Hi, we have a new job from a combine harvester maker. Their drivers still climb down to reset the threshing linkage by hand, and they want to do it from the cab. We'd build them an electric linear actuator, 20,000 a year. It hangs between two forks on 12.7 mm pins, 262.3 mm apart when it's in, with 102 mm of stroke. The forks are 26 mm wide inside at the back and 29 mm at the front. Their cheeks reach 13 mm past the pins, with 15 mm clear behind them. They stop both ends from turning, but only up to 11 N m of twist. The rear fork's angle changes between models, so we need to set the rear eye in 30 degree steps.

It has to move 2,250 N, push or pull, run at about 15 mm/s with no load, and do the full stroke under full load in 10 seconds, at 25 per cent duty. With the power off it must stay where it is, and when it's in it must stand 11,350 N either way. No more than 1 mm of end play inside the unit. Drivers will lean on the switch after it reaches the end, and that mustn't break anything. The machine gives us 12 V through a 25 A fuse and a reversing switch, on just two wires, ending in a sealed two-way plug with 2.8 mm blades.

Apart from its leads it has to fit a space 165 by 85 mm, looking along the stroke, and weigh under 5 kg. Expect chaff, dust, rain and a hose: IP65, from -25 to 65 °C. They buy on price and they'll compare us with others, so I want it out of our door for 95 euros or less. How you make it and who supplies what is up to you.

---

**Two loads, five times apart**

The actuator moves 2,250 N but must stand 11,350 N. The moving load sizes the motor, gears and grease. The standing load sizes everything between the two pins. If the standing load never passes through the gears, they can stay small and cheap.

**Where the motor goes**

The screw line fills the pin distance: 102.6 mm from the rear pin to the closed nut, 26 mm of nut, 102 mm of stroke and 31.7 mm to the front pin make 262.3 mm. A motor in line would add some 80 mm, so it lies beside the tube.

A crosswise motor with a worm would also fit, but at an efficiency of about 0.6, against 0.8 for two spur stages, the same motor would push only 1,700 N.

One spur stage of 20:1 from a 12-tooth pinion at module 0.8 needs a wheel of 192 mm, and the space is 165 mm. Two stages do it: 12 to 73 teeth at module 0.8, then 15 to 49 at module 1.25, together 19.9:1, which turns the unloaded motor's 3,500 rpm into about 15 mm/s. They set the motor 74 mm from the rod, where its 63.5 mm can clears the tube flange by 5 mm. The gearbox is 148 by 76.2 mm.

**Holding without a brake**

A ball screw of the same 5.08 mm lead wastes less power, but the standing load would drive it back with about 8 N m (11,350 N × 5.08 mm / 2π × 0.9). That needs a brake, and the price speaks against one. A 3/4-5 Acme screw has a lead angle of 5.6 degrees and locks itself above a friction of 0.095. The grease is therefore a lithium EP2 without MoS2 or PTFE, with friction of 0.11 to 0.17.

The price of locking is torque. At 2,250 N the screw takes 4 to 5.2 N m. At its rating the motor gives 0.33 N m × 19.9 × 0.8 = 5.25 N m, so the worst grease leaves almost nothing over.

The screw is 42CrMo4 and the nut phosphor bronze. The nut's 44.8 mm flange slides in the cover tube's 45 mm bore. The rod is 28.5 mm stainless tube, screwed to the nut and staked.

**Running into the ends**

Limit switches would need parts and wiring in a greasy gearbox. Instead the nut meets a plate when in and a collar on the screw's tip when out, and a clutch slips. Six 8 mm balls in the output gear sit in 20 degree cones in a hardened hub, under four disc springs set to 460 N. I estimate slip at 5.4 to 7 N m, about 3,000 N at the rod. The twist on the forks stays below 11 N m, so the rod needs no key. A self-resetting thermal switch is meant for a driver who keeps holding on, but it senses the motor, not the clutch.

**The path of the standing load**

A hub pinned to the screw sits between two needle thrust bearings, rated 19 and 21 kN static. Its 5 mm pin carries the load in double shear: 11,350 N / (2 × 19.6 mm²) = 289 MPa. Beside the pin's hole the screw has about 64 mm² left, which sees 177 MPa.

Push goes into a 7 mm seat in the front housing. Pull could go through the cover tube, but then the tube's weld would carry it. A steel plate on the housing's nose takes it instead, on six M4 screws at 1.9 kN each. The tube only guides and covers.

At the rear, a hexagon on the steel mount sits in a twelve-point pocket, which gives the 30 degree steps. Its M28 nut starts 15.4 mm from the pin, clear of the fork cheeks. The eyes are 25.4 and 28.5 mm across, to enter the forks.

**Keeping the rod straight**

An acetal guide is pressed into the tube's mouth. At full stroke only 29 mm lies between the back of the nut's flange and the front of the guide's bore, so the eye can wander about 1.1 mm, 1.5 in the widest tube. A longer span would cost closed length, which is all used.

**Motor and two wires**

The motor has two ferrite arcs, a 12-slot armature, ball bearings at both ends and two brushes. Cold makes ferrite easier to demagnetise, so the magnet grade is chosen for a start at -25 °C. Reversing at full speed can draw almost twice the current of that start, and in the cold the magnets bear only a tenth more. So the switch needs a pause until the motor stops, or the motor needs thicker magnets. One keyway in the can clocks both magnets and brushes.

Two 2 mm² leads end in press-in terminals that take a pull on the leads, pass a grommet in the cap and run loose to the plug. There is no circuit board; reversing the supply reverses the rod.

**Closing it against the hose**

Housing joint, tube flange and motor foot each bolt metal to metal, with an NBR band beside the land squeezed from 1 to 0.8 mm. The squeeze then doesn't depend on the fitter. Bonded seals go under the outside screws, O-rings at the mount, guide and motor cap, and a wiper on the rod.

**Processes at 20,000 a year**

- Housings, motor plate and cap are die-cast in A380. The housings have 4 mm floors, with draft and ribs, and are machined at their seats, sealing faces and screw holes.
- The gears and the stop collar are pressed and sintered. The wheel's module 0.8 teeth are hobbed before the gears are hardened, and the motor's pinion is cut on its shaft.
- Cover tube and motor can are turned from drawn tube, ordered by its bore so that only the ends of the bore are turned.
- Rear mount and its nut, drive nut, thrust and clutch hubs, rod end, lead screw and motor shaft are turned from bar, the rod from stainless tube. Thrust plate, clutch plate, end washer and laminations are stamped, and gaskets are cut from sheet. The tube flange is forged and the intermediate shaft cold headed.
- Brush plate, spacer, brush caps and guides are injection moulded, the grommet is moulded in rubber, and the brush springs are coiled.
- Bearings, bushes, balls, disc springs, magnets, commutator, brushes, seals, screws and plug are bought.

**Building and opening it**

Thrust plate, bearings and hub go onto the screw on the bench, where the hub is pinned. The set goes into the front housing, and the plate is screwed down. Nut, stop collar, rod and finished tube follow from the front, then the motor. Gears and clutch go in from behind, and the rear housing closes them in with four long bolts, which also hold the tube flange, and one short screw. With the tube off, a worn wiper folds out through the end washer.

**Check against the brief**

- Pins, forks and 102 mm stroke: met, with 12.8 mm holes 262.3 mm apart, eyes of 25.4 and 28.5 mm in forks of 26 and 29, the mount's thread 14 mm from the pin (cheeks 13), and tips within 13.5 mm of 15. Rear eye in 30 degree steps: met by the twelve-point pocket.
- 2,250 N: met with the best grease (4 of 5.25 N m), but not shown with the worst, which may need more than the motor's rating. At a friction of 0.17 about 1.5 per cent of the rated torque is left, some 33 N at the rod, and I expect the drag of wiper and guide to take more. The motor's torque rises with its current, so 0.36 N m instead of 0.33 takes at most 13.3 A × 0.36 / 0.33 = 14.5 A, and at a cold start it draws 65 A. The motor needs a higher rated torque, or the grease a lower top friction, before release. Full load, heat and stroke time are to be tested with old grease.
- 15 mm/s with no load: 14.9 mm/s (3,500 rpm / 19.9 × 5.08 mm / 60). To be tested.
- Full stroke in 10 s: 8.6 s if the motor holds 2,800 rpm under load. To be tested.
- 25 per cent duty: to be tested for heat.
- Holding without power: shown only at rest, as 0.11 is not far above 0.095 and shaking lowers friction. To be tested under vibration; if the rod creeps, it needs a smaller lead or a brake.
- 11,350 N standing: pin (289 of some 700 MPa), bearings (11.35 of 19 kN) and screw (177 of 750 MPa, if quenched and tempered) pass by the sums; the rest of the path, from the rear mount through castings and bolts to the rod end's weld, is to be load tested.
- End play: 0.2 mm in the thrust stack and 0.2 mm in the thread, 0.4 mm nominal of the 1 mm allowed. Tolerances are to be checked on the first units.
- Twist: 7 N m at most by my estimate of the clutch's slip. To be tested.
- Switch held at the ends: to be tested. With the ball seats worn by 0.2 mm I expect slip at about 2,730 N.
- 12 V, 25 A fuse: 160 W is 13.3 A, the worst grease may take 14.5 A and the clutch slipping at 7 N m about 18 A, met when running. A cold start peaks near 65 A, so the fuse must be tested.
- Two wires and plug: met, two leads and a sealed plug with 2.8 mm blades.
- Space: met, 148 by 76.2 mm in 165 by 85. Mass: met, 4.5 kg at most, under 5.
- IP65 and -25 to 65 °C: to be tested. There is no breather, and each stroke changes the air volume by 65 cm³, which works on the wiper. If water gets in, it needs a membrane vent.
- 95 euros: not costed; suppliers' quotes must settle it. The self-locking screw, sintered gears, cast housings and lack of electronics serve it.

The brush springs have 8 working coils and are 16 mm long when free, so they fall from about 2.4 to 1.4 N as the brushes wear by 4.5 mm. With 5 coils and 12 mm they would fall to 0.8 N. Brush life needs a test.

design.py (build123d, millimetres) builds the pieces and their assembly, and ends with product, the parts list, where each made piece names the folder of its shop programs. Its other words: bodies: what moves as one, the first standing still; joins: how the copies of a body hold; joints: a tree, each at 0 in the pose drawn; stops: copies that meet at the end of a range; couples: gears, screws, belts and cables; cables: drawn only; order: each copy with the way it comes from, and how far; show: about six seconds of the product at work; stands: false if it is held, hung or bolted down; mounted: what a wall, door or bench holds; part_of: the larger machine; carries: the load of its use; yearly: how many are made in a year; spec: the ratings, loads, sizes and flows of such a product; drives: what moves each axis; tools: tool points with their payload; tolerances: datums, sizes and fits that matter, by piece. Part 1 of 3:

FILE: design.py
"""Parallel-motor linear actuator: 12 V, Acme screw, 20:1 spur gears, ball clutch, 102 mm stroke, 2,250 N."""

import math

from build123d import *


# Every piece has its Z along the rod, pointing the way the rod runs out, and its X toward the motor.
# A name that ends in _AT is a station: its distance along the rod from the rear pin hole.

# Pins and stroke
PIN_HOLE = 12.8  # H11, for 12.7 mm clevis pins
PIN_SINK = 14.6
MOUNT_TURN, ROD_TURN = -30, -45  # the pin holes, from upright
CLOSED = 262.3
STROKE = 102
RUN_OUT = 70

# Gearbox outline
HALF_WIDTH = 38.1
BOX_LENGTH = 148
END_R = 35.3
END_X = BOX_LENGTH - HALF_WIDTH - END_R
PEAK_R, PEAK_SLOPE, CORNER_R = 29, 18.5, 5
STEP_FROM, STEP_TO, STEP_R = 24.5, 29, 4
BAND_STEP = 0.7  # the band along the joint stands this far proud
WALL, RIM, RIB = 4, 4.6, 3
DRAFT, CORE_DRAFT, BOSS_DRAFT = 1, 1.5, 3
CHAMFER = 0.5

# Gearbox stations
GASKET, GASKET_SEAT, GASKET_BAND = 1, 0.8, 3  # thickness free and squeezed, width; each lies in a rebate beside a metal land
REBATE = GASKET_BAND + 0.1
BACK_AT, JOINT_AT, FACE_AT = 25, 67, 83.5
FRONT_AT = JOINT_AT + GASKET_SEAT / 2
REAR_DEPTH = FRONT_AT - BACK_AT
FRONT_DEPTH = FACE_AT - FRONT_AT
REAR_BAND, FRONT_BAND, BACK_EDGE_R = 6.8, 3.6, 3
PAD = 1
MOUNT_BOSS_D, MOUNT_BOSS_AT = 46, 21.7
NOTCH_X, NOTCH_W, NOTCH_DEPTH, NOTCH_EDGE_R = 100.2, 13, 26, 2

# Screws and dowels
M5, M5_PITCH, M5_CLEAR, M5_CORE = 5, 0.8, 5.5, 4.2
M4, M4_PITCH, M4_CLEAR, M4_CORE, M4_HEAD, M4_SINK = 4, 0.7, 4.5, 3.3, 8.96, 9.4
M3, M3_CLEAR, M3_CORE = 3, 3.4, 2.5
WASHER_T = 1
BOLT_X, BOLT_Y, BOLT_BOSS_R, BOLT_LENGTH = 22, 31, 5, 60
BOLTS = [(i * BOLT_X, j * BOLT_Y) for i in (1, -1) for j in (1, -1)]
BOLT_WELL, BOLT_WELL_DEPTH, BOLT_THREAD, BOLT_DRILLED = 6.4, 23.8, 12.6, 14.6
END_SCREW_LENGTH, END_BOSS_R, END_THREAD, END_DRILLED = 25, 5.5, 9.2, 11.5
DOWEL_D, DOWEL_LENGTH, DOWEL_DEPTH, DOWEL_BOSS_R = 4, 10, 6, 4
DOWELS = [(60, 29), (60, -29)]

# Rear mount
MOUNT_D, MOUNT_TIP, MOUNT_NUT_AT, MOUNT_HEX = 25.4, 13.5, 15.4, 36
MOUNT_THREAD, MOUNT_PITCH, MOUNT_SEAT = 28, 1.5, 29
MOUNT_THREAD_AT, MOUNT_RELIEF_AT, MOUNT_RELIEF_D, RELIEF_W = 14, 20.6, 25.7, 2.6
MOUNT_GROOVE_AT, MOUNT_COLLAR = 24.6, 3.5
FLOOR_AT = BACK_AT + WALL
MOUNT_END_AT = FLOOR_AT + MOUNT_COLLAR
RING_OUT, RING_IN, RING_HEIGHT = 50, 44, 14  # stiffening ring round the twelve-point pocket
CORD, GROOVE_DEPTH, GROOVE_W = 1.5, 1.2, 2.1  # O-rings, squeezed 20 per cent
SLIP = 0.05  # play of a pilot, off the shaft
TIGHT = 0.02  # a pin's hole is reamed this much under size
DRAWN_BORE = "H11"  # of cover tube and motor can: never under size
BUSH_TIGHT, BUSH_PLAY = 0.03, 0.08  # a sintered bush comes this much over size and closes by 0.028 at most when pressed in; the play comes off the shaft and leaves 0.05

# Gears: module, teeth, profile shift. 73/12 x 49/15 = 19.9 to 1
MOTOR_PINION, FIRST_WHEEL = (0.8, 12, 0.35), (0.8, 73, -0.35)
SECOND_PINION, OUTPUT_WHEEL = (1.25, 15, 0.3), (1.25, 49, -0.3)
PRESSURE_ANGLE, THINNING = 20, 0.07
PINION_D = MOTOR_PINION[0] * (MOTOR_PINION[1] + 2 + 2 * MOTOR_PINION[2])  # passes through the motor's front bearing
IDLER_X = OUTPUT_WHEEL[0] * (OUTPUT_WHEEL[1] + SECOND_PINION[1]) / 2
MOTOR_X = IDLER_X + FIRST_WHEEL[0] * (FIRST_WHEEL[1] + MOTOR_PINION[1]) / 2
IDLER_BUSH_BORE, IDLER_BORE, IDLER_LENGTH, IDLER_BOSS_D, GREASE_D = 8, 7.9, 40, 18, 9.5
IDLER_D = IDLER_BUSH_BORE - BUSH_PLAY + 0.01  # ground; 0.03 tight in its gear
IDLER_BUSH_D, IDLER_BUSH_LENGTH, IDLER_FLANGE_D, IDLER_FLANGE_T, IDLER_BORE_DEPTH = 12, 12, 16, 2, 10.5  # flanged bush ISO 2795
PINION_W, WHEEL_W, GEAR_PLAY = 12.7, 6, 0.2
COMPOUND_AT = FRONT_AT - IDLER_FLANGE_T - GEAR_PLAY - WHEEL_W - PINION_W
IDLER_BOSS_AT = COMPOUND_AT - GEAR_PLAY - IDLER_FLANGE_T

# Ball clutch
# Six balls at radius 15 climb cones of 20 degrees against four disc springs: 460 N as set, 550 N at the cones' rims, 610 N on the flat (2.5 GPa on 60 HRC).
# It lets go at 5.4 to 7 N m for a friction of 0.11 to 0.17, which is 3,030 N at the rod; with the seats worn by 0.2 it still holds 2,730 N.
BALL_D, BALL_COUNT, BALL_R, BALL_SEAT, BALL_SLOPE, BALL_HOLE = 8, 6, 15, 4.5, 20, 8.1
HUB_AT, HUB_D, HUB_FLATS, HUB_FLATS_L, HUB_PITCH, HUB_THREAD_L, QUENCH_R = 34, 18, 16.4, 14.5, 1, 7, 0.6
HUB_FLANGE_AT, HUB_FLANGE_D, HUB_FLANGE_T = 55.3, 38, 3
HUB_END_AT = HUB_FLANGE_AT + HUB_FLANGE_T
BALL_SEAT_DEPTH = BALL_SEAT / 2 * math.tan(math.radians(BALL_SLOPE))
BALL_AT = HUB_FLANGE_AT + BALL_SEAT_DEPTH - BALL_D / 2 / math.cos(math.radians(BALL_SLOPE))
CLUTCH_PLATE_D, CLUTCH_PLATE_PLAY, CLUTCH_PLATE_T = 38, 0.2, 2.5
CLUTCH_PLATE_AT = BALL_AT - BALL_D / 2 - CLUTCH_PLATE_T
DISC_OUT, DISC_IN, DISC_T, DISC_FITTED, DISC_COUNT = 35.5, 18.3, 0.9, 1.76, 4  # 2.05 high when free
CLUTCH_NUT_HEX, CLUTCH_NUT_T = 24, 4
CLUTCH_NUT_AT = CLUTCH_PLATE_AT - DISC_COUNT * DISC_FITTED - CLUTCH_NUT_T
OUTPUT_W, OUTPUT_WEB, OUTPUT_RECESS, OUTPUT_BORE = 10, 6.7, 41.5, 18.2
OUTPUT_AT = HUB_FLANGE_AT - 2 * GEAR_PLAY - OUTPUT_WEB
DRIVE_FLATS, CLIP_GROOVE, CLIP_OUT, CLIP_T = 10.5, 8, 16, 1  # the hub sits on two flats of the journal, between their shoulder and an E-clip
HUB_PLAY = 0.15  # off the journal's flats: the hub is broached before it is quenched, and its bore isn't ground

# Thrust stack
JOURNAL, TAIL, THRUST_COLLAR, ACME_RELIEF, ACME_RELIEF_L = 12.7, 10, 14.3, 13.3, 5
FRONT_BUSH_D, FRONT_BUSH_L, REAR_BUSH_D, REAR_BUSH_L, BUSH_RELIEF_D = 15.9, 6.4, 14, 10, 12
SEAT_T, SEAT_BOSS_D, POCKET_D = 7, 32, 26.2
PUSH_BEARING, PULL_BEARING, NEEDLE_T, RACE_T = (12.8, 23.8), (THRUST_COLLAR, 25.4), 2, 1.6  # bore, outside
THRUST_HUB_D, THRUST_HUB_L, CROSS_PIN, CROSS_SINK, THRUST_PIN_L, END_PLAY = PULL_BEARING[1], 12, 5, 0.3, 24, 0.2
SEAT_AT = FRONT_AT + SEAT_T
THRUST_HUB_AT = SEAT_AT + 2 * RACE_T + NEEDLE_T
THRUST_PIN_AT = THRUST_HUB_AT + THRUST_HUB_L / 2
SHOULDER_GAP = 0.2  # the pin alone places the hub
THRUST_HUB_END_AT = THRUST_HUB_AT + THRUST_HUB_L
SHOULDER_AT = THRUST_HUB_END_AT + SHOULDER_GAP
PLATE_AT = THRUST_HUB_END_AT + 2 * RACE_T + NEEDLE_T + END_PLAY
PLATE_D, PLATE_BORE, PLATE_T = 44.4, 14.8, 5.6
NOSE_SCREW_R, NOSE_SCREW_COUNT, NOSE_SCREW_L, NOSE_THREAD, NOSE_DRILLED = 17, 6, 16, 12, 14  # 1.9 kN each at the standing pull, on 3.5 kN of preload
NOSE_D, NOSE_PILOT, NOSE_PILOT_L, SCALLOP_R, SCALLOP_D = PLATE_D, 45, 2.5, 21.8, 10

# Screw and nut: Acme 3/4-5, right hand
ACME_D, LEAD, ACME_ANGLE, ACME_DEPTH, ACME_TIP = 19.05, 5.08, 29, 2.78, 1.85
NUT_BORE, NUT_LENGTH, NUT_FLANGE_D, NUT_FLANGE_T = 14, 26, 44.8, 6
NUT_PILOT, NUT_PILOT_L, NUT_RELIEF_D, NUT_THREAD, NUT_PITCH = 24.5, 8, 22.5, 24, 1
VENT_D, VENT_R = 4, 18
STAKE_D, STAKE_Z, STAKE_R, STAKE_PUNCH, STAKE_DEPTH = 5, 4, 11, 3.6, 1.3
NUT_CLOSED_AT = PLATE_AT + PLATE_T
NUT_AT = NUT_CLOSED_AT + RUN_OUT
SCREW_AT, THREAD_AT, SCREW_CENTRE = 23, NUT_CLOSED_AT + 1, 4
STOP_AT = NUT_CLOSED_AT + NUT_LENGTH + STROKE
STUB_D, STUB_L = 12, 6.4
TIP_SCREW, TIP_PITCH, TIP_CORE, TIP_SCREW_L, TIP_THREAD, TIP_DRILLED = 6, 1, 5, 16, 13, 16.5
STOP_D, STOP_T, STOP_SLEEVE, STOP_L, STOP_HOLE, STOP_PLAY = 22, 4, 16, 9.2, 6.6, 0.1
STUB_AT = STOP_AT - STOP_PLAY
TIP_GUIDE_D, TIP_GUIDE_L, TIP_WASHER_D, TIP_WASHER_T = 22.5, 4.8, 18, 1.6

# Rod and rod end
ROD_D, ROD_TIP, HEAD_BACK, NECK_D, NECK_FRONT, NECK_BACK, ROD_BEVEL = 28.5, 10.9, 9.5, 25, 11.5, 17, 1.6
ROD_BORE, ROD_THREAD_L, SPIGOT_L, HOLLOW_D, HOLLOW_L = 23, 23, 4, 19, 5
ROD_LENGTH = CLOSED - NECK_BACK - NUT_CLOSED_AT - NUT_FLANGE_T

# Cover tube, its flange and its mouth
TUBE_D, TUBE_END_AT, LIP_R = 51, CLOSED - 22, 2
FLANGE_T, FLANGE_INSET, COLLAR_H, COLLAR_LAND, FORGE_DRAFT = 6, 0.9, 3, 2, 5
SOCKET_FLOOR = 3
FLANGE_AT = FACE_AT + PAD + GASKET_SEAT
TUBE_AT = FLANGE_AT + SOCKET_FLOOR
TUBE_LENGTH = TUBE_END_AT - TUBE_AT
TUBE_BORE, TUBE_SOCKET, MOUTH_D, LIP_T, LIP_BORE = 45, 51.2, 48, 1.5, 44
END_WASHER_BORE, END_WASHER_T = 33, 1.5
GUIDE_L, GUIDE_PLAY, GUIDE_WALL, GUIDE_RIBS, GUIDE_RIB, MOULD_DRAFT = 18, 0.3, 2.5, 8, 1.5, 0.7
GUIDE_TIGHT, GUIDE_LAND = 0.08, 3  # the bore closes by as much, and by 0.1 more at 65 C
GUIDE_AT = TUBE_END_AT - LIP_T - END_WASHER_T - GUIDE_L
WIPER_D, WIPER_T, WIPER_LIP, WIPER_SQUEEZE = 38.1, 4, 2.5, 0.45

# Motor, outside
CAN_D, CAN_AT, CAP_AT, CAP_T, CAP_EDGE = 63.5, FACE_AT + GASKET_SEAT, 158, 6, 1
CAN_LENGTH = CAP_AT - CAN_AT
CAP_BOSS = [(31, 6), (26, 10), (17, 10), (12, 12.5)]  # diameter, height over the seam
TIE_R, TIE_LENGTH = 25, 90
TIES = [(0, TIE_R), (0, -TIE_R)]
LEAD_D, LEAD_R, LEAD_ANGLE, LEAD_GAP = 3.5, 20.5, 150, 8
GROMMET_W, GROMMET_FLANGE, GROMMET_PROUD, GROMMET_SQUEEZE = 6.5, 1.5, 1, 0.35

# Motor, inside
CAN_BORE, CAN_PLATE_SEAT, CAN_CAP_SEAT, CAP_SPIGOT_L, CAP_RING_IN = 56.5, 60, 58, 5, 53
KEYWAY_W, KEYWAY_R, KEY_PLAY = 4, 29.7, 0.2  # one keyway through the can clocks magnets and brushes within half a degree
CAP_WALL, CAP_HUB_D, CAP_HUB_Z, CAP_RELIEF_D, CAP_RELIEF_Z = 3, 28, -1, 12, 10
CAP_TIE_BOSS_D, CAP_GUSSET = 12, 4
MOTOR_PLATE_T, MOTOR_LAND, MOTOR_PILOT, MOTOR_PILOT_L, MOTOR_LIP_T, MOTOR_LIP_BORE = 3.5, 57, 34, 6.8, 2, 22
MOTOR_COLLAR_D, MOTOR_COLLAR_AT, TIE_BOSS_AT = 42, 77, 73
BEARING_6001, BEARING_608 = (12, 17.1, 22.9, 28, 8), (8, 12.5, 17.5, 22, 7)  # bore, ring, ring, outside, width
FRONT_BEARING_AT, REAR_BEARING_AT = CAN_AT - MOTOR_PILOT_L + MOTOR_LIP_T, 157.5
WAVE_OUT, WAVE_IN, WAVE_T, WAVE_GAP = 21.6, 16, 0.5, 0.7
SHAFT_AT, SHAFT_TEETH_L, SHAFT_NECK, SHAFT_JOURNAL_AT, SHAFT_END_AT, SHAFT_CENTRE = 58.5, 8.5, 7.8, 78, 165, 3
SHAFT_COLLAR, CORE_SEAT, COMMUTATOR_SEAT, PRESS, KNURL = 14.5, 12, 10, 0.006, 0.08
STACK_AT, LAMINATION_T, LAMINATIONS, ROTOR_D = 98, 0.5, 64, 43
STACK_L = LAMINATIONS * LAMINATION_T
SLOTS, TOOTH_W, SLOT_ROOT_R, SLOT_TOP_R, SLOT_MOUTH = 12, 3.2, 11, 19.8, 2
LOCK_D, LOCK_H, LOCK_R, LOCKS = 1.5, 0.25, 8.6, 3  # half-sheared pegs, by which the die stacks the laminations
SLOT_LINER, END_LINER, END_LINER_D = 0.3, 0.5, 42  # epoxy on the core
END_TURN_IN, END_TURN_OUT, END_TURN_L = 16, 39, 6.5
MAGNET_BORE, MAGNET_ARC, MAGNET_L, BOND = 44.2, 140, 46, 0.05
MAGNET_AT = STACK_AT + (STACK_L - MAGNET_L) / 2
SPACER_AT = CAN_AT + MOTOR_PLATE_T
SPACER_BORE, SPACER_RIB, SPACER_RIB_H, PEG_D, PEG_L, PEG_R = 41.5, 2, 10, 3, 2.5, 24.5
COMMUTATOR_AT = STACK_AT + STACK_L + END_LINER + END_TURN_L
COMMUTATOR_D, COMMUTATOR_L, RISER_D, RISER_L = 22, 16, 26, 4
BRUSH_PLATE_AT, BRUSH_PLATE_D, BRUSH_PLATE_BORE, BRUSH_PLATE_T = 150.6, 55.8, 24, 2
BRUSH_ANGLE, BRUSH_L, BRUSH_W, BRUSH_H, BRUSH_PLAY = 45, 9, 6, 7, 0.2
BOX_WALL, BOX_FROM_R, BOX_END_R, PIGTAIL_R, PIGTAIL_D, BRUSH_WEAR = 1.6, 12.1, 26.2, 18.6, 1.2, 4.5
PIGTAIL_BOW_R = 22  # the bare braid bows outward, clear of the risers even when its brush is worn out
BRUSH_CAP_T, BRUSH_CAP_PLUG, CATCH_R, CATCH_L, CATCH = 1.1, 0.8, 18, 1.8, 0.4
SPRING_D, SPRING_WIRE, SPRING_COILS, SPRING_FREE = 4.5, 0.35, 8, 16  # working coils; 2.4 N on a new brush, 1.4 N on a worn one
SPRING_AT_R = COMMUTATOR_D / 2 + BRUSH_L
SPRING_FITTED = BOX_END_R - BRUSH_CAP_PLUG - SPRING_AT_R
PLATE_SCREW_R, PLATE_SCREW_ANGLE, PLATE_SCREW_L, PLATE_BOSS_D, PLATE_THREAD, PLATE_DRILLED = 20, 10, 8, 7, 7, 8.6
POST_D, POST_PROUD, POST_HEAD_D, POST_HEAD_T, BARREL_D, BARREL_L, CRIMP_L = 3.6, 5, 6.2, 1, 4.6, 7.5, 6.5
SWITCH_X, SWITCH_Y, SWITCH_L, SWITCH_W, SWITCH_H, SWITCH_TAB, CLIP_L = -4, 17.5, 14, 4, 7, 3, 6

PLUG_X, PLUG_Y, PLUG_TURN = 36.3, -335.3, 22.5
PLUG_L, PLUG_H, SHROUD_L, SHROUD_W, PLUG_NECK_W, PLUG_NECK_H = 60, 17, 24.5, 24.5, 21, 13.5
PLUG_RIB_W, PLUG_RIB_T = 24, 1.6
RETAINER_L, RETAINER_W, RETAINER_BACK = 12, 26.5, 2
CAVITY_D, CAVITY_L, WIRE_SEAL_L, BLADE_W, BLADE_T, BLADE_TIP = 6.5, 24, 8, 2.8, 0.8, 8

BASE = (Align.CENTER, Align.CENTER, Align.MIN)
TOP = (Align.CENTER, Align.CENTER, Align.MAX)


def tan(degrees):
    return math.tan(math.radians(degrees))


def polar(r, degrees):
    return r * math.cos(math.radians(degrees)), r * math.sin(math.radians(degrees))


def level(z):
    return Plane.XY.offset(z)


def cornered(points):
    """Corners (diameter, z) or (diameter, z, chamfer) as plain corners."""
    plain = []
    for k, (d, z, *size) in enumerate(points):
        for other in (points[k - 1], points[(k + 1) % len(points)]) if size else ():
            share = size[0] / math.hypot((other[0] - d) / 2, other[1] - z)
            plain.append((d + (other[0] - d) * share, z + (other[1] - z) * share))
        if not size:
            plain.append((d, z))
    return plain


def half_section(*points):
    """The half section of a round piece, through corners (diameter, z) or (diameter, z, chamfer)."""
    with BuildSketch(Plane.XZ) as section:
        Polygon(*[(d / 2, z) for d, z in cornered(points)], align=None)
    return section.sketch


def ring_section(bore, outside, length, edge=0.0, z=0.0):
    size = (edge,) if edge else ()
    return half_section((bore, z, *size), (outside, z, *size), (outside, z + length, *size), (bore, z + length, *size))


def ring(bore, outside, length, edge=0.0):
    with BuildPart() as piece:
        revolve(ring_section(bore, outside, length, edge), Axis.Z)
    return piece.part


def drilled(d, depth, sink=0.0, point=True):
    """A hole that goes down from z = 0, with its chamfer and the drill's point."""
    with BuildPart() as hole:
        mouth = [(d + 2 * sink, 0), (d, -sink)] if sink else [(d, 0)]
        revolve(half_section((0, 0), *mouth, (d, -depth), (0, -depth - point * d / 2 / tan(59))), Axis.Z)
    return hole.part


def cored(d, depth):
    """A cast hole that goes down from z = 0 and narrows to d."""
    with BuildPart() as hole:
        Cone(d / 2, d / 2 + depth * tan(2), depth, align=TOP)
    return hole.part


def tapped(d, core, thread, depth):
    """A blind thread that goes down from z = 0."""
    with BuildPart() as hole:
        revolve(half_section((0, 0), (d, 0), (d, -thread), (core, -thread), (core, -depth), (0, -depth - core / 2 / tan(59))), Axis.Z)
    return hole.part


def pin_hole(across):
    """The cross hole of a clevis pin, along Y, countersunk at both ends."""
    sink = (PIN_SINK - PIN_HOLE) / 2
    with BuildPart() as hole:
        revolve(half_section((0, -across / 2), (PIN_SINK + 2, -across / 2), (PIN_HOLE, 1 + sink - across / 2),
                             (PIN_HOLE, across / 2 - sink - 1), (PIN_SINK + 2, across / 2), (0, across / 2)), Axis.Z)
    return hole.part.rotate(Axis.X, 90)


def gear_outline(module, teeth, shift):
    """Involute teeth with round roots, one tooth on +X."""
    pitch, alpha = module * teeth / 2, math.radians(PRESSURE_ANGLE)
    base, tip, root = pitch * math.cos(alpha), pitch + module * (1 + shift), pitch - module * (1.25 - shift)
    thickness = module * (math.pi / 2 + 2 * shift * math.tan(alpha)) - THINNING

    def half(r):
        roll = math.acos(min(base / r, 1))
        return math.degrees(thickness / 2 / pitch + math.tan(alpha) - alpha - math.tan(roll) + roll)

    foot, step = root + module / 4, 360 / teeth
    radii = [foot + (tip - foot) * k / 4 for k in range(5)]
    with BuildSketch() as outline:
        with BuildLine():
            for k in range(teeth):
                for side in (-1, 1):
                    flank = [polar(r, k * step + side * half(r)) for r in radii]
                    Spline(*flank) if teeth < 20 else ThreePointArc(*flank[::2])
                Line(polar(tip, k * step - half(tip)), polar(tip, k * step + half(tip)))
                ThreePointArc(polar(foot, k * step + half(foot)), polar(root, (k + 0.5) * step), polar(foot, (k + 1) * step - half(foot)))
        make_face()
    return outline.sketch


def acme_turn(bottom_r, open_r):
    """One turn of an Acme groove, from angle 0 at z = 0: its bottom at one radius, open at the other."""
    wide = ACME_TIP + 2 * abs(open_r - bottom_r) * tan(ACME_ANGLE / 2)
    with BuildPart() as groove:
        with BuildLine() as path:
            Helix(LEAD, LEAD, bottom_r)
        with BuildSketch(Plane.XZ):
            Polygon((bottom_r, -ACME_TIP / 2), (open_r, -wide / 2), (open_r, wide / 2), (bottom_r, ACME_TIP / 2), align=None)
        sweep(path=path.line, is_frenet=True)
    return groove.part


def peak_corners():
    """The peaked end of the gearbox, before it is rounded."""
    peak = -HALF_WIDTH - PEAK_R * (1 / math.cos(math.radians(PEAK_SLOPE)) - 1)
    corner = peak + HALF_WIDTH * tan(PEAK_SLOPE)
    return [(corner, HALF_WIDTH), (peak, 0), (corner, -HALF_WIDTH)]


def box_outline(inset=0.0):
    with BuildSketch() as outline:
        with BuildLine():
            Polyline((END_X, END_R), (STEP_TO, END_R), (STEP_FROM, HALF_WIDTH), *peak_corners(), (STEP_FROM, -HALF_WIDTH), (STEP_TO, -END_R), (END_X, -END_R))
            ThreePointArc((END_X, -END_R), (END_X + END_R, 0), (END_X, END_R))
        make_face()
        fillet(outline.vertices().filter_by_position(Axis.X, 0, STEP_TO + 1), STEP_R + 1)
        fillet([v for v in outline.vertices() if v.X < 0 and abs(v.Y) > 1], CORNER_R)
        fillet(outline.vertices().sort_by(Axis.X)[0], PEAK_R)
        if inset:
            offset(amount=-inset)
    return outline.sketch


def flange_outline(inset=FLANGE_INSET):
    """The gearbox's peaked end, on both sides of the rod."""
    with BuildSketch() as outline:
        Polygon(*peak_corners(), *[(-x, -y) for x, y in peak_corners()], align=None)
        fillet([v for v in outline.vertices() if abs(v.Y) > 1], CORNER_R)
        fillet([v for v in outline.vertices() if abs(v.Y) < 1], PEAK_R)
        offset(amount=-inset)
    return outline.sketch


def room_outline(r=2.5, grown=0.0):
    """The gear room where the halves meet, with the screw and dowel bosses standing into it and corners of radius r"""
    with BuildSketch() as room:
        add(flange_outline(RIM + r))
        split(bisect_by=Plane.YZ, keep=Keep.BOTTOM)
        Rectangle(BOLT_X, 2 * (HALF_WIDTH - RIM - r), align=(Align.MIN, Align.CENTER))
        with Locations((END_X / 2, 0)):
            SlotCenterToCenter(END_X, 2 * (END_R - RIM - r))
        for spots, boss_r in ((BOLTS, BOLT_BOSS_R), (DOWELS, DOWEL_BOSS_R), ([(NOTCH_X, 0)], END_BOSS_R)):
            with Locations(*spots):
                Circle(boss_r + grown + r, mode=Mode.SUBTRACT)
        offset(amount=r)
    return room.sketch


def notch_outline(width):
    with BuildSketch() as outline:
        with Locations((NOTCH_X + NOTCH_W, 0)):
            SlotCenterToCenter(2 * NOTCH_W, width)
    return outline.sketch


def rib(a, b, height, width=RIB, root=0.9):
    """A cast rib on z = 0 from a to b, with its draft and round roots."""
    foot = width / 2 + height * tan(2)
    with BuildPart() as piece:
        with BuildSketch(Plane(origin=a, x_dir=(a[1] - b[1], b[0] - a[0], 0), z_dir=(b[0] - a[0], b[1] - a[1], 0))) as section:
            side = [(foot + 1.2 * root, -root), (foot + 1.2 * root, 0), (foot, 0), (width / 2, height)]
            Polygon(*side, *[(-x, y) for x, y in reversed(side)], align=None)
            fillet([v for v in section.vertices() if abs(abs(v.X) - foot) < 1e-4], root)
        extrude(amount=math.dist(a, b))
    return piece.part


def boss(top_d, height, root=1.0):
    """A cast boss on z = 0, with its draft and a round root."""
    foot = top_d + 2 * height * tan(BOSS_DRAFT)
    with BuildPart() as piece:
        with BuildSketch(Plane.XZ) as section:
            Polygon((0, -root), (foot / 2 + 1.2 * root, -root), (foot / 2 + 1.2 * root, 0), (foot / 2, 0), (top_d / 2, height), (0, height), align=None)
            fillet([v for v in section.vertices() if abs(v.X - foot / 2) < 1e-4], root)
        revolve(axis=Axis.Z)
    return piece.part


def ring_pocket(inside, outside, count, web, depth, draft):
    """One of count pockets between two rings and their ribs, up from z = 0, about +X."""
    def outline(inset):
        half = lambda d: 180 / count - math.degrees(math.asin((web + 2 * inset) / d))
        with BuildSketch() as pocket:
            with BuildLine():
                arcs = [ThreePointArc(*[polar(d / 2, k * half(d)) for k in (-1, 0, 1)]) for d in (inside + 2 * inset, outside - 2 * inset)]
                for end in (0, 1):
                    Line(arcs[0] @ end, arcs[1] @ end)
            make_face()
            fillet(pocket.vertices(), (outside - inside) / 7 - inset)
        return pocket.sketch

    with BuildPart() as piece:
        loft([outline(0), level(depth) * outline(depth * tan(draft))], ruled=True)
    return piece.part


def toward(spot, r):
    return polar(r, math.degrees(math.atan2(spot[1], spot[0])))


# Housings


def rear_casting():
    """The rear housing before its holes: z = 0 on its back."""
    shoulder = REAR_DEPTH - REAR_BAND
    with BuildPart() as room:
        extrude(level(REAR_DEPTH) * room_outline(), -(REAR_DEPTH - WALL), taper=CORE_DRAFT)
        fillet(room.edges().group_by(Axis.Z)[0], 1.2)
        extrude(notch_outline(NOTCH_W + 2 * WALL), NOTCH_DEPTH + WALL, taper=CORE_DRAFT, mode=Mode.SUBTRACT)
        # Ring, ribs and the boss of the intermediate shaft
        with Locations((0, 0, WALL)):
            add(boss(RING_OUT, RING_HEIGHT - WALL), mode=Mode.SUBTRACT)
        with Locations((IDLER_X, 0, WALL)):
            add(boss(IDLER_BOSS_D, IDLER_BOSS_AT - BACK_AT - WALL), mode=Mode.SUBTRACT)
        ribs = [(toward(spot, RING_IN / 2), spot) for spot in [*BOLTS, (-HALF_WIDTH, 0), (0, HALF_WIDTH), (0, -HALF_WIDTH)]]
        ribs += [((RING_IN / 2, 0), (NOTCH_X, 0)), ((IDLER_X, -END_R), (IDLER_X, END_R))]
        with Locations((0, 0, WALL)):
            for a, b in ribs:
                add(rib(a, b, RING_HEIGHT - WALL - 1), mode=Mode.SUBTRACT)
    with BuildPart() as casting:
        extrude(level(shoulder) * box_outline(BAND_STEP), -shoulder, taper=DRAFT)
        fillet(casting.edges().group_by(Axis.Z)[0], BACK_EDGE_R)
        extrude(level(REAR_DEPTH) * box_outline(), -REAR_BAND, taper=CORE_DRAFT)
        with BuildSketch():
            Circle(MOUNT_BOSS_D / 2 + 0.3)
        extrude(amount=MOUNT_BOSS_AT - BACK_AT, taper=5)
        extrude(notch_outline(NOTCH_W), NOTCH_DEPTH, taper=CORE_DRAFT, mode=Mode.SUBTRACT)
        fillet([e for e in casting.edges() if e.center().X > NOTCH_X and abs(e.center().Y) < NOTCH_W and e.bounding_box().size.Z > NOTCH_DEPTH / 2], NOTCH_EDGE_R)
        add(room.part, mode=Mode.SUBTRACT)
        with Locations((IDLER_X, 0, IDLER_BOSS_AT - BACK_AT)):  # grease pocket under the bush
            add(cored(GREASE_D, IDLER_BOSS_AT - FLOOR_AT), mode=Mode.SUBTRACT)
        # Twelve-point pocket: the mount's hole is set in steps of 30 degrees
        with BuildSketch(level(RING_HEIGHT)):
            Circle(RING_IN / 2)
        extrude(amount=WALL + MOUNT_COLLAR - RING_HEIGHT, taper=BOSS_DRAFT, mode=Mode.SUBTRACT)
        for turn in (0, 30):
            with BuildSketch(level(WALL + MOUNT_COLLAR)):
                RegularPolygon(MOUNT_HEX / 2 + 0.35, 6, major_radius=False, rotation=turn)
            extrude(amount=-MOUNT_COLLAR, taper=2, mode=Mode.SUBTRACT)
    return casting.part


def make_rear_housing():
    with BuildPart() as housing:
        add(rear_casting())
        with BuildSketch(level(REAR_DEPTH)):  # rebate of the gasket; inside it the halves meet metal to metal
            Rectangle(2 * BOX_LENGTH, BOX_LENGTH)
            add(box_outline(REBATE), mode=Mode.SUBTRACT)
        extrude(amount=-GASKET_SEAT, mode=Mode.SUBTRACT)
        revolve(half_section((0, -WALL), (MOUNT_SEAT, -WALL), (MOUNT_SEAT, WALL - CHAMFER), (MOUNT_SEAT + 2 * CHAMFER, WALL), (0, WALL)), Axis.Z, mode=Mode.SUBTRACT)
        with Locations((IDLER_X, 0, IDLER_BOSS_AT - BACK_AT)):
            add(drilled(IDLER_BUSH_D, IDLER_BORE_DEPTH, CHAMFER, point=False), mode=Mode.SUBTRACT)
        with Locations(level(REAR_DEPTH)):
            with Locations(*BOLTS):
                Cone(BOLT_WELL / 2 - BOLT_WELL_DEPTH * tan(DRAFT), BOLT_WELL / 2, BOLT_WELL_DEPTH, align=TOP, mode=Mode.SUBTRACT)
                with Locations((0, 0, -BOLT_WELL_DEPTH)):
                    add(tapped(M5, M5_CORE, BOLT_THREAD, BOLT_DRILLED), mode=Mode.SUBTRACT)
            with Locations(*DOWELS):
                add(drilled(DOWEL_D - TIGHT, DOWEL_DEPTH, 0.3), mode=Mode.SUBTRACT)
            with Locations((NOTCH_X, 0)):
                add(drilled(M5_CLEAR, REAR_DEPTH - NOTCH_DEPTH + 1), mode=Mode.SUBTRACT)
    return housing.part


NOSE_SCREWS = [polar(NOSE_SCREW_R, 360 * k / NOSE_SCREW_COUNT) for k in range(NOSE_SCREW_COUNT)]


def nose_scallops():
    """The cores between the bosses of the thrust plate's screws"""
    depth = PLATE_AT - FACE_AT + 1
    with BuildPart() as scallops:
        with Locations((0, 0, FRONT_DEPTH)):
            with PolarLocations(SCALLOP_R, NOSE_SCREW_COUNT, 180 / NOSE_SCREW_COUNT):
                Cone(SCALLOP_D / 2 - depth * tan(BOSS_DRAFT), SCALLOP_D / 2, depth, align=BASE)
        fillet(scallops.edges().group_by(Axis.Z)[0], 1)
    return scallops.part


def front_casting():
    """The front housing before its holes: z = 0 on the joint."""
    ceiling, pad, nose = FRONT_DEPTH - WALL, FLANGE_AT - FRONT_AT, PLATE_AT - FRONT_AT
    hanging = Plane(origin=(0, 0, ceiling), z_dir=(0, 0, -1), x_dir=(1, 0, 0))
    with BuildPart() as room:
        extrude(room_outline(), ceiling, taper=2)
        fillet(room.edges().group_by(Axis.Z)[-1], 1.2)
        # Bosses and ribs
        bosses = [((0, 0), SEAT_BOSS_D, FRONT_AT), ((IDLER_X, 0), IDLER_BOSS_D, FRONT_AT), ((MOTOR_X, 0), MOTOR_COLLAR_D, MOTOR_COLLAR_AT)]
        for spot, d, station in bosses + [((MOTOR_X, y), 2 * BOLT_BOSS_R, TIE_BOSS_AT) for _, y in TIES]:
            with Locations(hanging):
                with Locations(spot):
                    add(boss(d, FACE_AT - WALL - station), mode=Mode.SUBTRACT)
        with Locations(hanging):
            for spot in [*BOLTS, (-HALF_WIDTH, 0), (0, HALF_WIDTH), (0, -HALF_WIDTH), (IDLER_X, 0)]:
                add(rib(toward(spot, POCKET_D / 2), spot, ceiling - 1), mode=Mode.SUBTRACT)
            for _, y in TIES:
                add(rib((MOTOR_X, y), (MOTOR_X, math.copysign(END_R, y)), FACE_AT - WALL - TIE_BOSS_AT, 2 * RIB), mode=Mode.SUBTRACT)
    with BuildPart() as casting:
        extrude(box_outline(), FRONT_BAND, taper=CORE_DRAFT)
        extrude(level(FRONT_BAND) * box_outline(BAND_STEP), FRONT_DEPTH - FRONT_BAND, taper=DRAFT)
        extrude(level(FRONT_DEPTH) * flange_outline(), pad - FRONT_DEPTH, taper=5)
        # Nose that holds the thrust stack and centres the tube's flange
        revolve(half_section((0, pad), (NOSE_PILOT - SLIP, pad), (NOSE_PILOT - SLIP, pad + NOSE_PILOT_L), (NOSE_D, pad + NOSE_PILOT_L), (NOSE_D, nose, CHAMFER), (0, nose)), Axis.Z)
        add(nose_scallops(), mode=Mode.SUBTRACT)
        add(room.part, mode=Mode.SUBTRACT)
    return casting.part


def make_front_housing():
    joint = Plane(origin=(0, 0, 0), z_dir=(0, 0, -1), x_dir=(1, 0, 0))
    with BuildPart() as housing:
        add(front_casting())
        with BuildSketch(level(FRONT_DEPTH + PAD)):  # rebate of the gasket; inside it the flange stands on metal
            Circle(2 * HALF_WIDTH)
            add(flange_outline(BAND_STEP + REBATE), mode=Mode.SUBTRACT)
        extrude(amount=GASKET_SEAT, mode=Mode.SUBTRACT)
        with Locations((0, 0, PLATE_AT - FRONT_AT)):
            add(drilled(POCKET_D, PLATE_AT - SEAT_AT, CHAMFER, point=False), mode=Mode.SUBTRACT)
            with Locations(*NOSE_SCREWS):
                add(tapped(M4, M4_CORE, NOSE_THREAD, NOSE_DRILLED), mode=Mode.SUBTRACT)
        with Locations((MOTOR_X, 0, FRONT_DEPTH)):
            add(drilled(MOTOR_PILOT, FACE_AT - MOTOR_COLLAR_AT + 0.1, CHAMFER, point=False), mode=Mode.SUBTRACT)
            with Locations(*TIES):
                add(drilled(M5, FACE_AT - TIE_BOSS_AT + 1, point=False), mode=Mode.SUBTRACT)
        with Locations(joint):
            add(drilled(FRONT_BUSH_D, SEAT_T + 1, CHAMFER, point=False), mode=Mode.SUBTRACT)
            with Locations((IDLER_X, 0)):
                add(drilled(IDLER_BUSH_D, IDLER_BORE_DEPTH, CHAMFER, point=False), mode=Mode.SUBTRACT)
            with Locations(*BOLTS):
                add(drilled(M5_CLEAR, FRONT_DEPTH + 2 * PAD), mode=Mode.SUBTRACT)
            with Locations(*DOWELS):
                add(drilled(DOWEL_D + TIGHT, DOWEL_DEPTH, 0.3), mode=Mode.SUBTRACT)
            with Locations((NOTCH_X, 0)):
                add(tapped(M5, M5_CORE, END_THREAD, END_DRILLED), mode=Mode.SUBTRACT)
    return housing.part


def make_housing_gasket():
    """A band round the rear housing's land."""
    with BuildPart() as gasket:
        with BuildSketch():
            add(box_outline())
            add(box_outline(GASKET_BAND), mode=Mode.SUBTRACT)
        extrude(amount=GASKET)
    return gasket.part


def make_flange_gasket():
    """A band round the land that the tube's flange stands on."""
    with BuildPart() as gasket:
        with BuildSketch():
            add(flange_outline(BAND_STEP))
            add(flange_outline(BAND_STEP + GASKET_BAND), mode=Mode.SUBTRACT)
        extrude(amount=GASKET)
    return gasket.part


def make_motor_gasket():
    """A ring under the can's end; the motor plate's land stands on the housing inside it and sets the squeeze."""
    return ring(MOTOR_LAND + 0.7, CAN_D + 1, GASKET)


# Rear mount


def make_rear_mount():
    """z = 0 at the pin hole."""
    seat, groove = MOUNT_SEAT - SLIP, MOUNT_SEAT - 2 * GROOVE_DEPTH
    with BuildPart() as mount:
        revolve(half_section((0, -MOUNT_TIP), (MOUNT_D, -MOUNT_TIP, 1), (MOUNT_D, MOUNT_THREAD_AT), (MOUNT_THREAD, MOUNT_THREAD_AT, 1),
                             (MOUNT_THREAD, MOUNT_RELIEF_AT), (MOUNT_RELIEF_D, MOUNT_RELIEF_AT), (MOUNT_RELIEF_D, MOUNT_RELIEF_AT + RELIEF_W),
                             (seat, MOUNT_RELIEF_AT + RELIEF_W, 0.3), (seat, MOUNT_GROOVE_AT), (groove, MOUNT_GROOVE_AT), (groove, MOUNT_GROOVE_AT + GROOVE_W),
                             (seat, MOUNT_GROOVE_AT + GROOVE_W), (seat, FLOOR_AT), (0, FLOOR_AT)), Axis.Z)
        with BuildSketch(level(FLOOR_AT)):
            RegularPolygon(MOUNT_HEX / 2, 6, major_radius=False)
        extrude(amount=MOUNT_COLLAR)
        add(pin_hole(MOUNT_D + 2), mode=Mode.SUBTRACT)
        with Locations((0, 0, MOUNT_END_AT)):  # seat of the screw's rear bush
            add(drilled(REAR_BUSH_D, REAR_BUSH_L, CHAMFER, point=False), mode=Mode.SUBTRACT)
            add(drilled(BUSH_RELIEF_D, REAR_BUSH_L + 2), mode=Mode.SUBTRACT)
    return mount.part


def hex_nut(across, thread, height):
    corner = across / math.cos(math.radians(30))
    bevel = (corner + 1 - across) / 2 * tan(30)
    with BuildPart() as nut:
        with BuildSketch():
            RegularPolygon(across / 2, 6, major_radius=False)
        extrude(amount=height)
        revolve(half_section((thread, 0), (across - 1, 0), (corner, bevel), (corner + 1, bevel), (corner + 1, height), (thread, height)), Axis.Z, mode=Mode.INTERSECT)
    return nut.part


def make_mount_nut():
    return hex_nut(MOUNT_HEX, MOUNT_THREAD, MOUNT_BOSS_AT - MOUNT_NUT_AT)


# Cover tube


def tube_body(lip):
    """The cover tube up to its mouth, which ends in the corners lip, from outside to inside."""
    mouth = GUIDE_AT - TUBE_AT
    return half_section((TUBE_BORE, 0, CHAMFER), (TUBE_D, 0, CHAMFER), *lip, (MOUTH_D, mouth), (TUBE_BORE, mouth))


def make_cover_tube():
    """Its lip is rolled over the end washer."""
    with BuildPart() as tube:
        revolve(tube_body([(TUBE_D, TUBE_LENGTH), (LIP_BORE, TUBE_LENGTH), (LIP_BORE, TUBE_LENGTH - LIP_T), (MOUTH_D, TUBE_LENGTH - LIP_T)]), Axis.Z)
        fillet(tube.edges().group_by(Axis.Z)[-1].sort_by(SortBy.RADIUS)[-1], LIP_R)
    return tube.part


def flange_forging():
    """A plate with a collar that blends into the tube."""
    rim = TUBE_D / 2 + COLLAR_LAND
    with BuildPart() as forging:
        extrude(flange_outline(), FLANGE_T, taper=FORGE_DRAFT)
        with BuildSketch(Plane.XZ):
            with BuildLine():
                Polyline((rim, FLANGE_T + COLLAR_H), (0, FLANGE_T + COLLAR_H), (0, FLANGE_T), (rim + COLLAR_H, FLANGE_T))
                RadiusArc((rim + COLLAR_H, FLANGE_T), (rim, FLANGE_T + COLLAR_H), 1.5 * COLLAR_H)
            make_face()
        revolve(axis=Axis.Z)
    return forging.part


def make_tube_flange():
    """It carries only the tube; its pilot bore and its back are finished after the weld."""
    top = FLANGE_T + COLLAR_H
    with BuildPart() as flange:
        add(flange_forging())
        revolve(half_section((0, 0), (NOSE_PILOT + 2 * CHAMFER, 0), (NOSE_PILOT, CHAMFER), (NOSE_PILOT, SOCKET_FLOOR), (TUBE_SOCKET, SOCKET_FLOOR), (TUBE_SOCKET, top - CHAMFER),
                             (TUBE_SOCKET + 2 * CHAMFER, top), (0, top)), Axis.Z, mode=Mode.SUBTRACT)  # pilot and socket
        with Locations(*BOLTS):
            Cylinder(M5_CLEAR / 2, FLANGE_T, align=BASE, mode=Mode.SUBTRACT)
    return flange.part


def guide_moulding(stock=0.0):
    """The rod guide, cored from behind, with stock on its land and in its bore; wiper and O-ring sit at its front"""
    lean, stock_lean = 2 * tan(DRAFT), 2 * tan(CORE_DRAFT) * bool(stock)
    bore, outside, floor, step = ROD_D + GUIDE_PLAY, MOUTH_D + GUIDE_TIGHT, GUIDE_L - WIPER_T, GUIDE_L - GROOVE_W
    neck, land, mouth, throat = MOUTH_D - 2 * GROOVE_DEPTH, step - GUIDE_LAND, bore + 4 * CHAMFER, bore - 2 * stock + floor * stock_lean
    with BuildPart() as guide:
        revolve(half_section((throat, (mouth - throat) / 2), (mouth, 0), (outside - land * lean, 0, CHAMFER), (outside, land), (outside + 2 * stock, land + stock + 0.1),
                             (outside + 2 * stock + GUIDE_LAND * stock_lean, step), (neck, step), (neck, GUIDE_L), (WIPER_D + WIPER_T * lean, GUIDE_L), (WIPER_D, floor),
                             (bore - 2 * stock, floor)), Axis.Z)
        with PolarLocations(0, GUIDE_RIBS):
            add(ring_pocket(bore + 2 * GUIDE_WALL - 0.4, outside - 2 * GUIDE_WALL, GUIDE_RIBS, GUIDE_RIB, floor - GUIDE_WALL, 1), mode=Mode.SUBTRACT)
    return guide.part


def make_rod_guide():
    """Tight in the tube and bored straight: with the nut's flange it holds the eye within 1.1 mm at full stroke, 1.5 in the widest tube."""
    return guide_moulding()


def make_end_washer():
    return ring(END_WASHER_BORE, MOUTH_D - 0.2, END_WASHER_T)


def make_wiper():
    """Free: its rim presses on the guide and its lip on the rod. With the tube off, it folds out through the end washer."""
    rim, lip = WIPER_D + 2 * WIPER_SQUEEZE, ROD_D - 2 * WIPER_SQUEEZE
    with BuildPart() as wiper:
        revolve(half_section((ROD_D + 0.7, 0), (rim, 0, CHAMFER), (rim, WIPER_T), (END_WASHER_BORE - 0.6, WIPER_T), (ROD_D + 1.5, WIPER_T + WIPER_LIP),
                             (lip, WIPER_T + WIPER_LIP), (lip, WIPER_T + WIPER_LIP - 0.7), (ROD_D + 0.7, WIPER_T)), Axis.Z)
    return wiper.part


# Rod, nut and screw


def rod_tube():
    with BuildPart() as rod:
        revolve(half_section((NUT_PILOT, 0, 0.3), (ROD_D, 0, 0.3), (ROD_D, ROD_LENGTH, ROD_BEVEL), (ROD_BORE, ROD_LENGTH), (ROD_BORE, ROD_THREAD_L),
                             (NUT_THREAD, ROD_THREAD_L), (NUT_THREAD, NUT_PILOT_L + 1), (NUT_PILOT, NUT_PILOT_L + 1)), Axis.Z)
    return rod.part


def make_rod():
    """Tightened on the nut's flange with 50 N m (12 kN), then staked into the nut's two pockets, wherever they have come to lie"""
    with BuildPart() as rod:
        add(rod_tube())
        with Locations(*[Rot(0, 0, turn) * Pos(0, 0, STAKE_Z) * Rot(0, 90, 0) for turn in (0, 180)]):
            with Locations((0, 0, STAKE_R)):
                Cylinder(STAKE_D / 2, STAKE_DEPTH + CHAMFER, align=BASE)
            with Locations((0, 0, ROD_D / 2)):
                Cone(STAKE_PUNCH / 2, STAKE_D / 2, STAKE_DEPTH, align=TOP, mode=Mode.SUBTRACT)
    return rod.part


def make_rod_end():
    """z = 0 at the pin hole; the neck takes the weld."""
    back = -NECK_BACK - SPIGOT_L
    with BuildPart() as end:
        revolve(half_section((0, back), (ROD_BORE - 2 * SLIP, back, CHAMFER), (ROD_BORE - 2 * SLIP, -NECK_BACK), (NECK_D, -NECK_BACK), (NECK_D, -NECK_FRONT),
                             (ROD_D, -HEAD_BACK), (ROD_D, ROD_TIP, 0.8), (0, ROD_TIP)), Axis.Z)
        add(pin_hole(ROD_D + 2), mode=Mode.SUBTRACT)
        with Locations(Pos(0, 0, back) * Rot(180, 0, 0)):  # room for the screw's tip
            add(drilled(HOLLOW_D, HOLLOW_L), mode=Mode.SUBTRACT)
    return end.part


def make_drive_nut():
    """Its flange slides in the cover tube"""
    pilot = NUT_FLANGE_T + NUT_PILOT_L
    turn = acme_turn(NUT_BORE / 2 + ACME_DEPTH, NUT_BORE / 2 - 0.2)
    with BuildPart() as nut:
        revolve(half_section((NUT_BORE, 0), (NUT_FLANGE_D, 0, CHAMFER), (NUT_FLANGE_D, NUT_FLANGE_T, CHAMFER), (NUT_PILOT - SLIP, NUT_FLANGE_T),
                             (NUT_PILOT - SLIP, pilot), (NUT_RELIEF_D, pilot), (NUT_RELIEF_D, pilot + RELIEF_W), (NUT_THREAD, pilot + RELIEF_W),
                             (NUT_THREAD, NUT_LENGTH, 0.7), (NUT_BORE, NUT_LENGTH)), Axis.Z)
        for k in range(-1, math.ceil(NUT_LENGTH / LEAD) + 1):
            with Locations((0, 0, k * LEAD)):
                add(turn, mode=Mode.SUBTRACT)
        with Locations((0, VENT_R), (0, -VENT_R)):  # for air and a pin spanner
            Cylinder(VENT_D / 2, NUT_FLANGE_T, align=BASE, mode=Mode.SUBTRACT)
        with Locations(*[Rot(0, 0, turn) * Pos(STAKE_R, 0, NUT_FLANGE_T + STAKE_Z) * Rot(0, 90, 0) for turn in (0, 180)]):  # pockets that the rod is staked into
            Cylinder(STAKE_D / 2, NUT_PILOT / 2 - STAKE_R, align=BASE, mode=Mode.SUBTRACT)
    return nut.part


def two_flats(d, across):
    with BuildSketch() as outline:
        Circle(d / 2)
        Rectangle(across, 2 * d, mode=Mode.INTERSECT)
    return outline.sketch


def make_lead_screw():
    """z = 0 at the rear end of its tail. Flats drive it and key the stop collar; the clutch hub is pushed on as far as a shoulder, the thrust hub stays 0.2 mm clear of its own"""
    z = lambda station: station - SCREW_AT
    start, stop, end, clip = z(THREAD_AT), z(STUB_AT), z(STUB_AT + STUB_L), z(HUB_AT)
    tail, journal, collar, stub = TAIL - BUSH_PLAY, JOURNAL - BUSH_PLAY, THRUST_COLLAR - SLIP, STUB_D - STOP_PLAY
    turn = acme_turn(ACME_D / 2 - ACME_DEPTH, ACME_D / 2 + 0.2)
    with BuildPart() as screw:
        revolve(half_section((0, 0), (tail, 0, 0.8), (tail, clip - CLIP_T - SLIP), (CLIP_GROOVE, clip - CLIP_T - SLIP), (CLIP_GROOVE, clip), (tail, clip), (tail, clip + 2),
                             (journal, clip + 2, 0.8), (journal, z(SHOULDER_AT)), (collar, z(SHOULDER_AT)), (collar, start - ACME_RELIEF_L), (ACME_RELIEF, start - ACME_RELIEF_L),
                             (ACME_RELIEF, start), (ACME_D, start, 2), (ACME_D, stop, 1), (stub, stop), (stub, end, CHAMFER), (0, end)), Axis.Z)
        with Locations(*[(0, 0, start + k * LEAD) for k in range(-1, math.ceil((stop - start) / LEAD) + 1)]):
            add(turn, mode=Mode.SUBTRACT)
        for z0, z1, across in ((clip, z(HUB_END_AT), DRIVE_FLATS - HUB_PLAY), (stop, end, DRIVE_FLATS - STOP_PLAY)):
            with Locations((0, 0, z0)):
                with GridLocations(across + ACME_D, 0, 2, 1):
                    Box(ACME_D, ACME_D, z1 - z0, align=BASE, mode=Mode.SUBTRACT)
        with Locations(*[Rot(0, 0, side) * Pos(journal / 2, 0, z(THRUST_PIN_AT)) * Rot(0, 90, 0) for side in (0, 180)]):
            add(drilled(CROSS_PIN - TIGHT, journal / 2, CROSS_SINK, point=False), mode=Mode.SUBTRACT)
        with Locations((0, 0, end)):
            add(tapped(TIP_SCREW, TIP_CORE, TIP_THREAD, TIP_DRILLED), mode=Mode.SUBTRACT)
    return screw.part

def make_stop_collar():
    """The nut runs against it at full stroke. The stub's flats take the nut's drag, and the tip screw clamps its floor on the stub's end"""
    with BuildPart() as collar:
        revolve(half_section((STOP_HOLE, 0), (STOP_D, 0), (STOP_D, STOP_T), (STOP_SLEEVE, STOP_T), (STOP_SLEEVE, STOP_L, 0.3), (STOP_HOLE, STOP_L)), Axis.Z)
        extrude(two_flats(STUB_D, DRIVE_FLATS), STUB_AT + STUB_L - STOP_AT, mode=Mode.SUBTRACT)
    return collar.part


def make_tip_guide():
    """Steadies the screw's tip in the rod"""
    lean = 2 * TIP_GUIDE_L * tan(MOULD_DRAFT)
    with BuildPart() as guide:
        revolve(half_section((STOP_SLEEVE + 0.2, 0), (TIP_GUIDE_D, 0), (TIP_GUIDE_D - lean, TIP_GUIDE_L, 0.8), (STOP_SLEEVE + 0.2 + lean, TIP_GUIDE_L)), Axis.Z)
    return guide.part


def make_thrust_hub():
    """Pinned on the bench, just clear of the journal's shoulder; it carries all thrust to the needle bearings"""
    with BuildPart() as hub:
        revolve(half_section((JOURNAL, 0, 0.3), (THRUST_HUB_D, 0, CHAMFER), (THRUST_HUB_D, THRUST_HUB_L, CHAMFER), (JOURNAL, THRUST_HUB_L, 0.3)), Axis.Z)
        with Locations(*[Rot(0, 0, side) * Pos(THRUST_HUB_D / 2, 0, THRUST_HUB_L / 2) * Rot(0, 90, 0) for side in (0, 180)]):
            add(drilled(CROSS_PIN + TIGHT, THRUST_HUB_D / 2, 2 * CROSS_SINK, point=False), mode=Mode.SUBTRACT)
    return hub.part


def make_thrust_plate():
    """Screwed to the nose, it takes the pull of the screw, and stops the nut when the rod is closed"""
    with BuildPart() as plate:
        revolve(ring_section(PLATE_BORE, PLATE_D, PLATE_T), Axis.Z)
        with Locations(*[(x, y, PLATE_T) for x, y in NOSE_SCREWS]):
            add(drilled(M4_CLEAR, PLATE_T, (M4_SINK - M4_CLEAR) / 2, point=False), mode=Mode.SUBTRACT)
    return plate.part


def make_needle_cage(bore, outside):
    with BuildPart() as cage:
        revolve(ring_section(bore, outside, NEEDLE_T - 0.8, z=0.4), Axis.Z)
        with Locations((0, 0, NEEDLE_T / 2)):
            with PolarLocations((bore + outside) / 4, 14):
                Cylinder(NEEDLE_T / 2, 3, rotation=(0, 90, 0))
    return cage.part


def make_idler_bush():
    """z = 0 under its flange."""
    with BuildPart() as bush:
        revolve(half_section((IDLER_BUSH_BORE, -IDLER_FLANGE_T, 0.3), (IDLER_FLANGE_D, -IDLER_FLANGE_T), (IDLER_FLANGE_D, 0), (IDLER_BUSH_D + BUSH_TIGHT, 0),
                             (IDLER_BUSH_D + BUSH_TIGHT, IDLER_BUSH_LENGTH - IDLER_FLANGE_T, 0.3), (IDLER_BUSH_BORE, IDLER_BUSH_LENGTH - IDLER_FLANGE_T)), Axis.Z)
    return bush.part


# Gears and clutch

BALL_SPOTS = [polar(BALL_R, 360 * (k + 0.5) / BALL_COUNT) for k in range(BALL_COUNT)]


def make_compound_gear():
    """Second pinion and first wheel in one"""
    with BuildPart() as gear:
        extrude(gear_outline(*SECOND_PINION), PINION_W)
        extrude(level(PINION_W) * gear_outline(*FIRST_WHEEL), WHEEL_W)
        Cylinder(IDLER_BORE / 2, PINION_W + WHEEL_W, align=BASE, mode=Mode.SUBTRACT)
    return gear.part


def make_intermediate_shaft():
    return make_pin(IDLER_D, IDLER_LENGTH)


def make_output_gear():
    """Runs free on the clutch hub and carries the balls"""
    with BuildPart() as gear:
        extrude(gear_outline(*OUTPUT_WHEEL), OUTPUT_W)
        with BuildSketch(level(OUTPUT_W)):
            Circle(OUTPUT_RECESS / 2)
        extrude(amount=OUTPUT_WEB - OUTPUT_W, taper=5, mode=Mode.SUBTRACT)
        fillet(gear.edges().filter_by(Plane.XY).filter_by_position(Axis.Z, OUTPUT_WEB - 0.1, OUTPUT_WEB + 0.1), QUENCH_R)
        Cylinder(OUTPUT_BORE / 2, OUTPUT_W, align=BASE, mode=Mode.SUBTRACT)
        with Locations(*BALL_SPOTS):
            Cylinder(BALL_HOLE / 2, OUTPUT_W, align=BASE, mode=Mode.SUBTRACT)
    return gear.part


def make_clutch_hub():
    """The balls sit in the cones of its flange"""
    flange, end = HUB_FLANGE_AT - HUB_AT, HUB_END_AT - HUB_AT
    with BuildPart() as hub:
        revolve(half_section((0, 0), (HUB_D, 0, 0.7), (HUB_D, flange, 0.3), (HUB_FLANGE_D, flange, 0.3), (HUB_FLANGE_D, end, 0.3), (0, end)), Axis.Z)
        with GridLocations(HUB_FLATS + HUB_D, 0, 2, 1):
            Box(HUB_D, HUB_D, HUB_FLATS_L, align=BASE, mode=Mode.SUBTRACT)
        with Locations(*[(x, y, flange) for x, y in BALL_SPOTS]):
            Cone(BALL_SEAT / 2, 0, BALL_SEAT_DEPTH, align=BASE, mode=Mode.SUBTRACT)
        extrude(two_flats(JOURNAL, DRIVE_FLATS), end, mode=Mode.SUBTRACT)
        with Locations((0, 0, end)):
            add(drilled(DRIVE_FLATS, 2, (JOURNAL - DRIVE_FLATS) / 2 + 0.3, point=False), mode=Mode.SUBTRACT)
    return hub.part


def make_clutch_plate(thickness=CLUTCH_PLATE_T):
    """Keyed to the hub's flats, so that the slipping balls can't turn the springs and the nut"""
    with BuildPart() as plate:
        with BuildSketch():
            Circle(CLUTCH_PLATE_D / 2)
            add(two_flats(HUB_D + CLUTCH_PLATE_PLAY, HUB_FLATS + CLUTCH_PLATE_PLAY), mode=Mode.SUBTRACT)
        extrude(amount=thickness)
    return plate.part


def make_disc_spring():
    """As fitted, its inner edge down, about its middle."""
    with BuildPart() as disc:
        revolve(half_section((DISC_IN, -DISC_FITTED / 2), (DISC_IN + 1, -DISC_FITTED / 2), (DISC_OUT, DISC_FITTED / 2 - DISC_T), (DISC_OUT, DISC_FITTED / 2),
                             (DISC_OUT - 1, DISC_FITTED / 2), (DISC_IN, DISC_T - DISC_FITTED / 2)), Axis.Z)
    return disc.part


# Motor


def make_motor_can():
    ring_seat = CAN_CAP_SEAT + 2 * GROOVE_DEPTH
    with BuildPart() as can:
        revolve(half_section((CAN_PLATE_SEAT, 0, 0.3), (CAN_D, 0, 0.3), (CAN_D, CAN_LENGTH, 0.4), (ring_seat, CAN_LENGTH, 0.3), (ring_seat, CAN_LENGTH - GROOVE_W),
                             (CAN_CAP_SEAT, CAN_LENGTH - GROOVE_W), (CAN_CAP_SEAT, CAN_LENGTH - CAP_SPIGOT_L - 1), (CAN_BORE, CAN_LENGTH - CAP_SPIGOT_L - 1),
                             (CAN_BORE, MOTOR_PLATE_T), (CAN_PLATE_SEAT, MOTOR_PLATE_T)), Axis.Z)
        extrude(strip(0, KEYWAY_R, KEYWAY_W, 0), CAN_LENGTH, mode=Mode.SUBTRACT)  # behind the middle of a magnet, where the can carries least flux
    return can.part


def key_outline():
    """The lug of a moulding in the can's keyway."""
    return strip(BRUSH_PLATE_D / 2 - 1, KEYWAY_R - 0.3, KEYWAY_W - KEY_PLAY, 0)


def tie_notches():
    with BuildSketch() as notches:
        with Locations(*[(x, y + math.copysign(M5_CLEAR / 2, y)) for x, y in TIES]):
            SlotCenterToCenter(M5_CLEAR, M5_CLEAR + 0.5, rotation=90)
    return notches.sketch
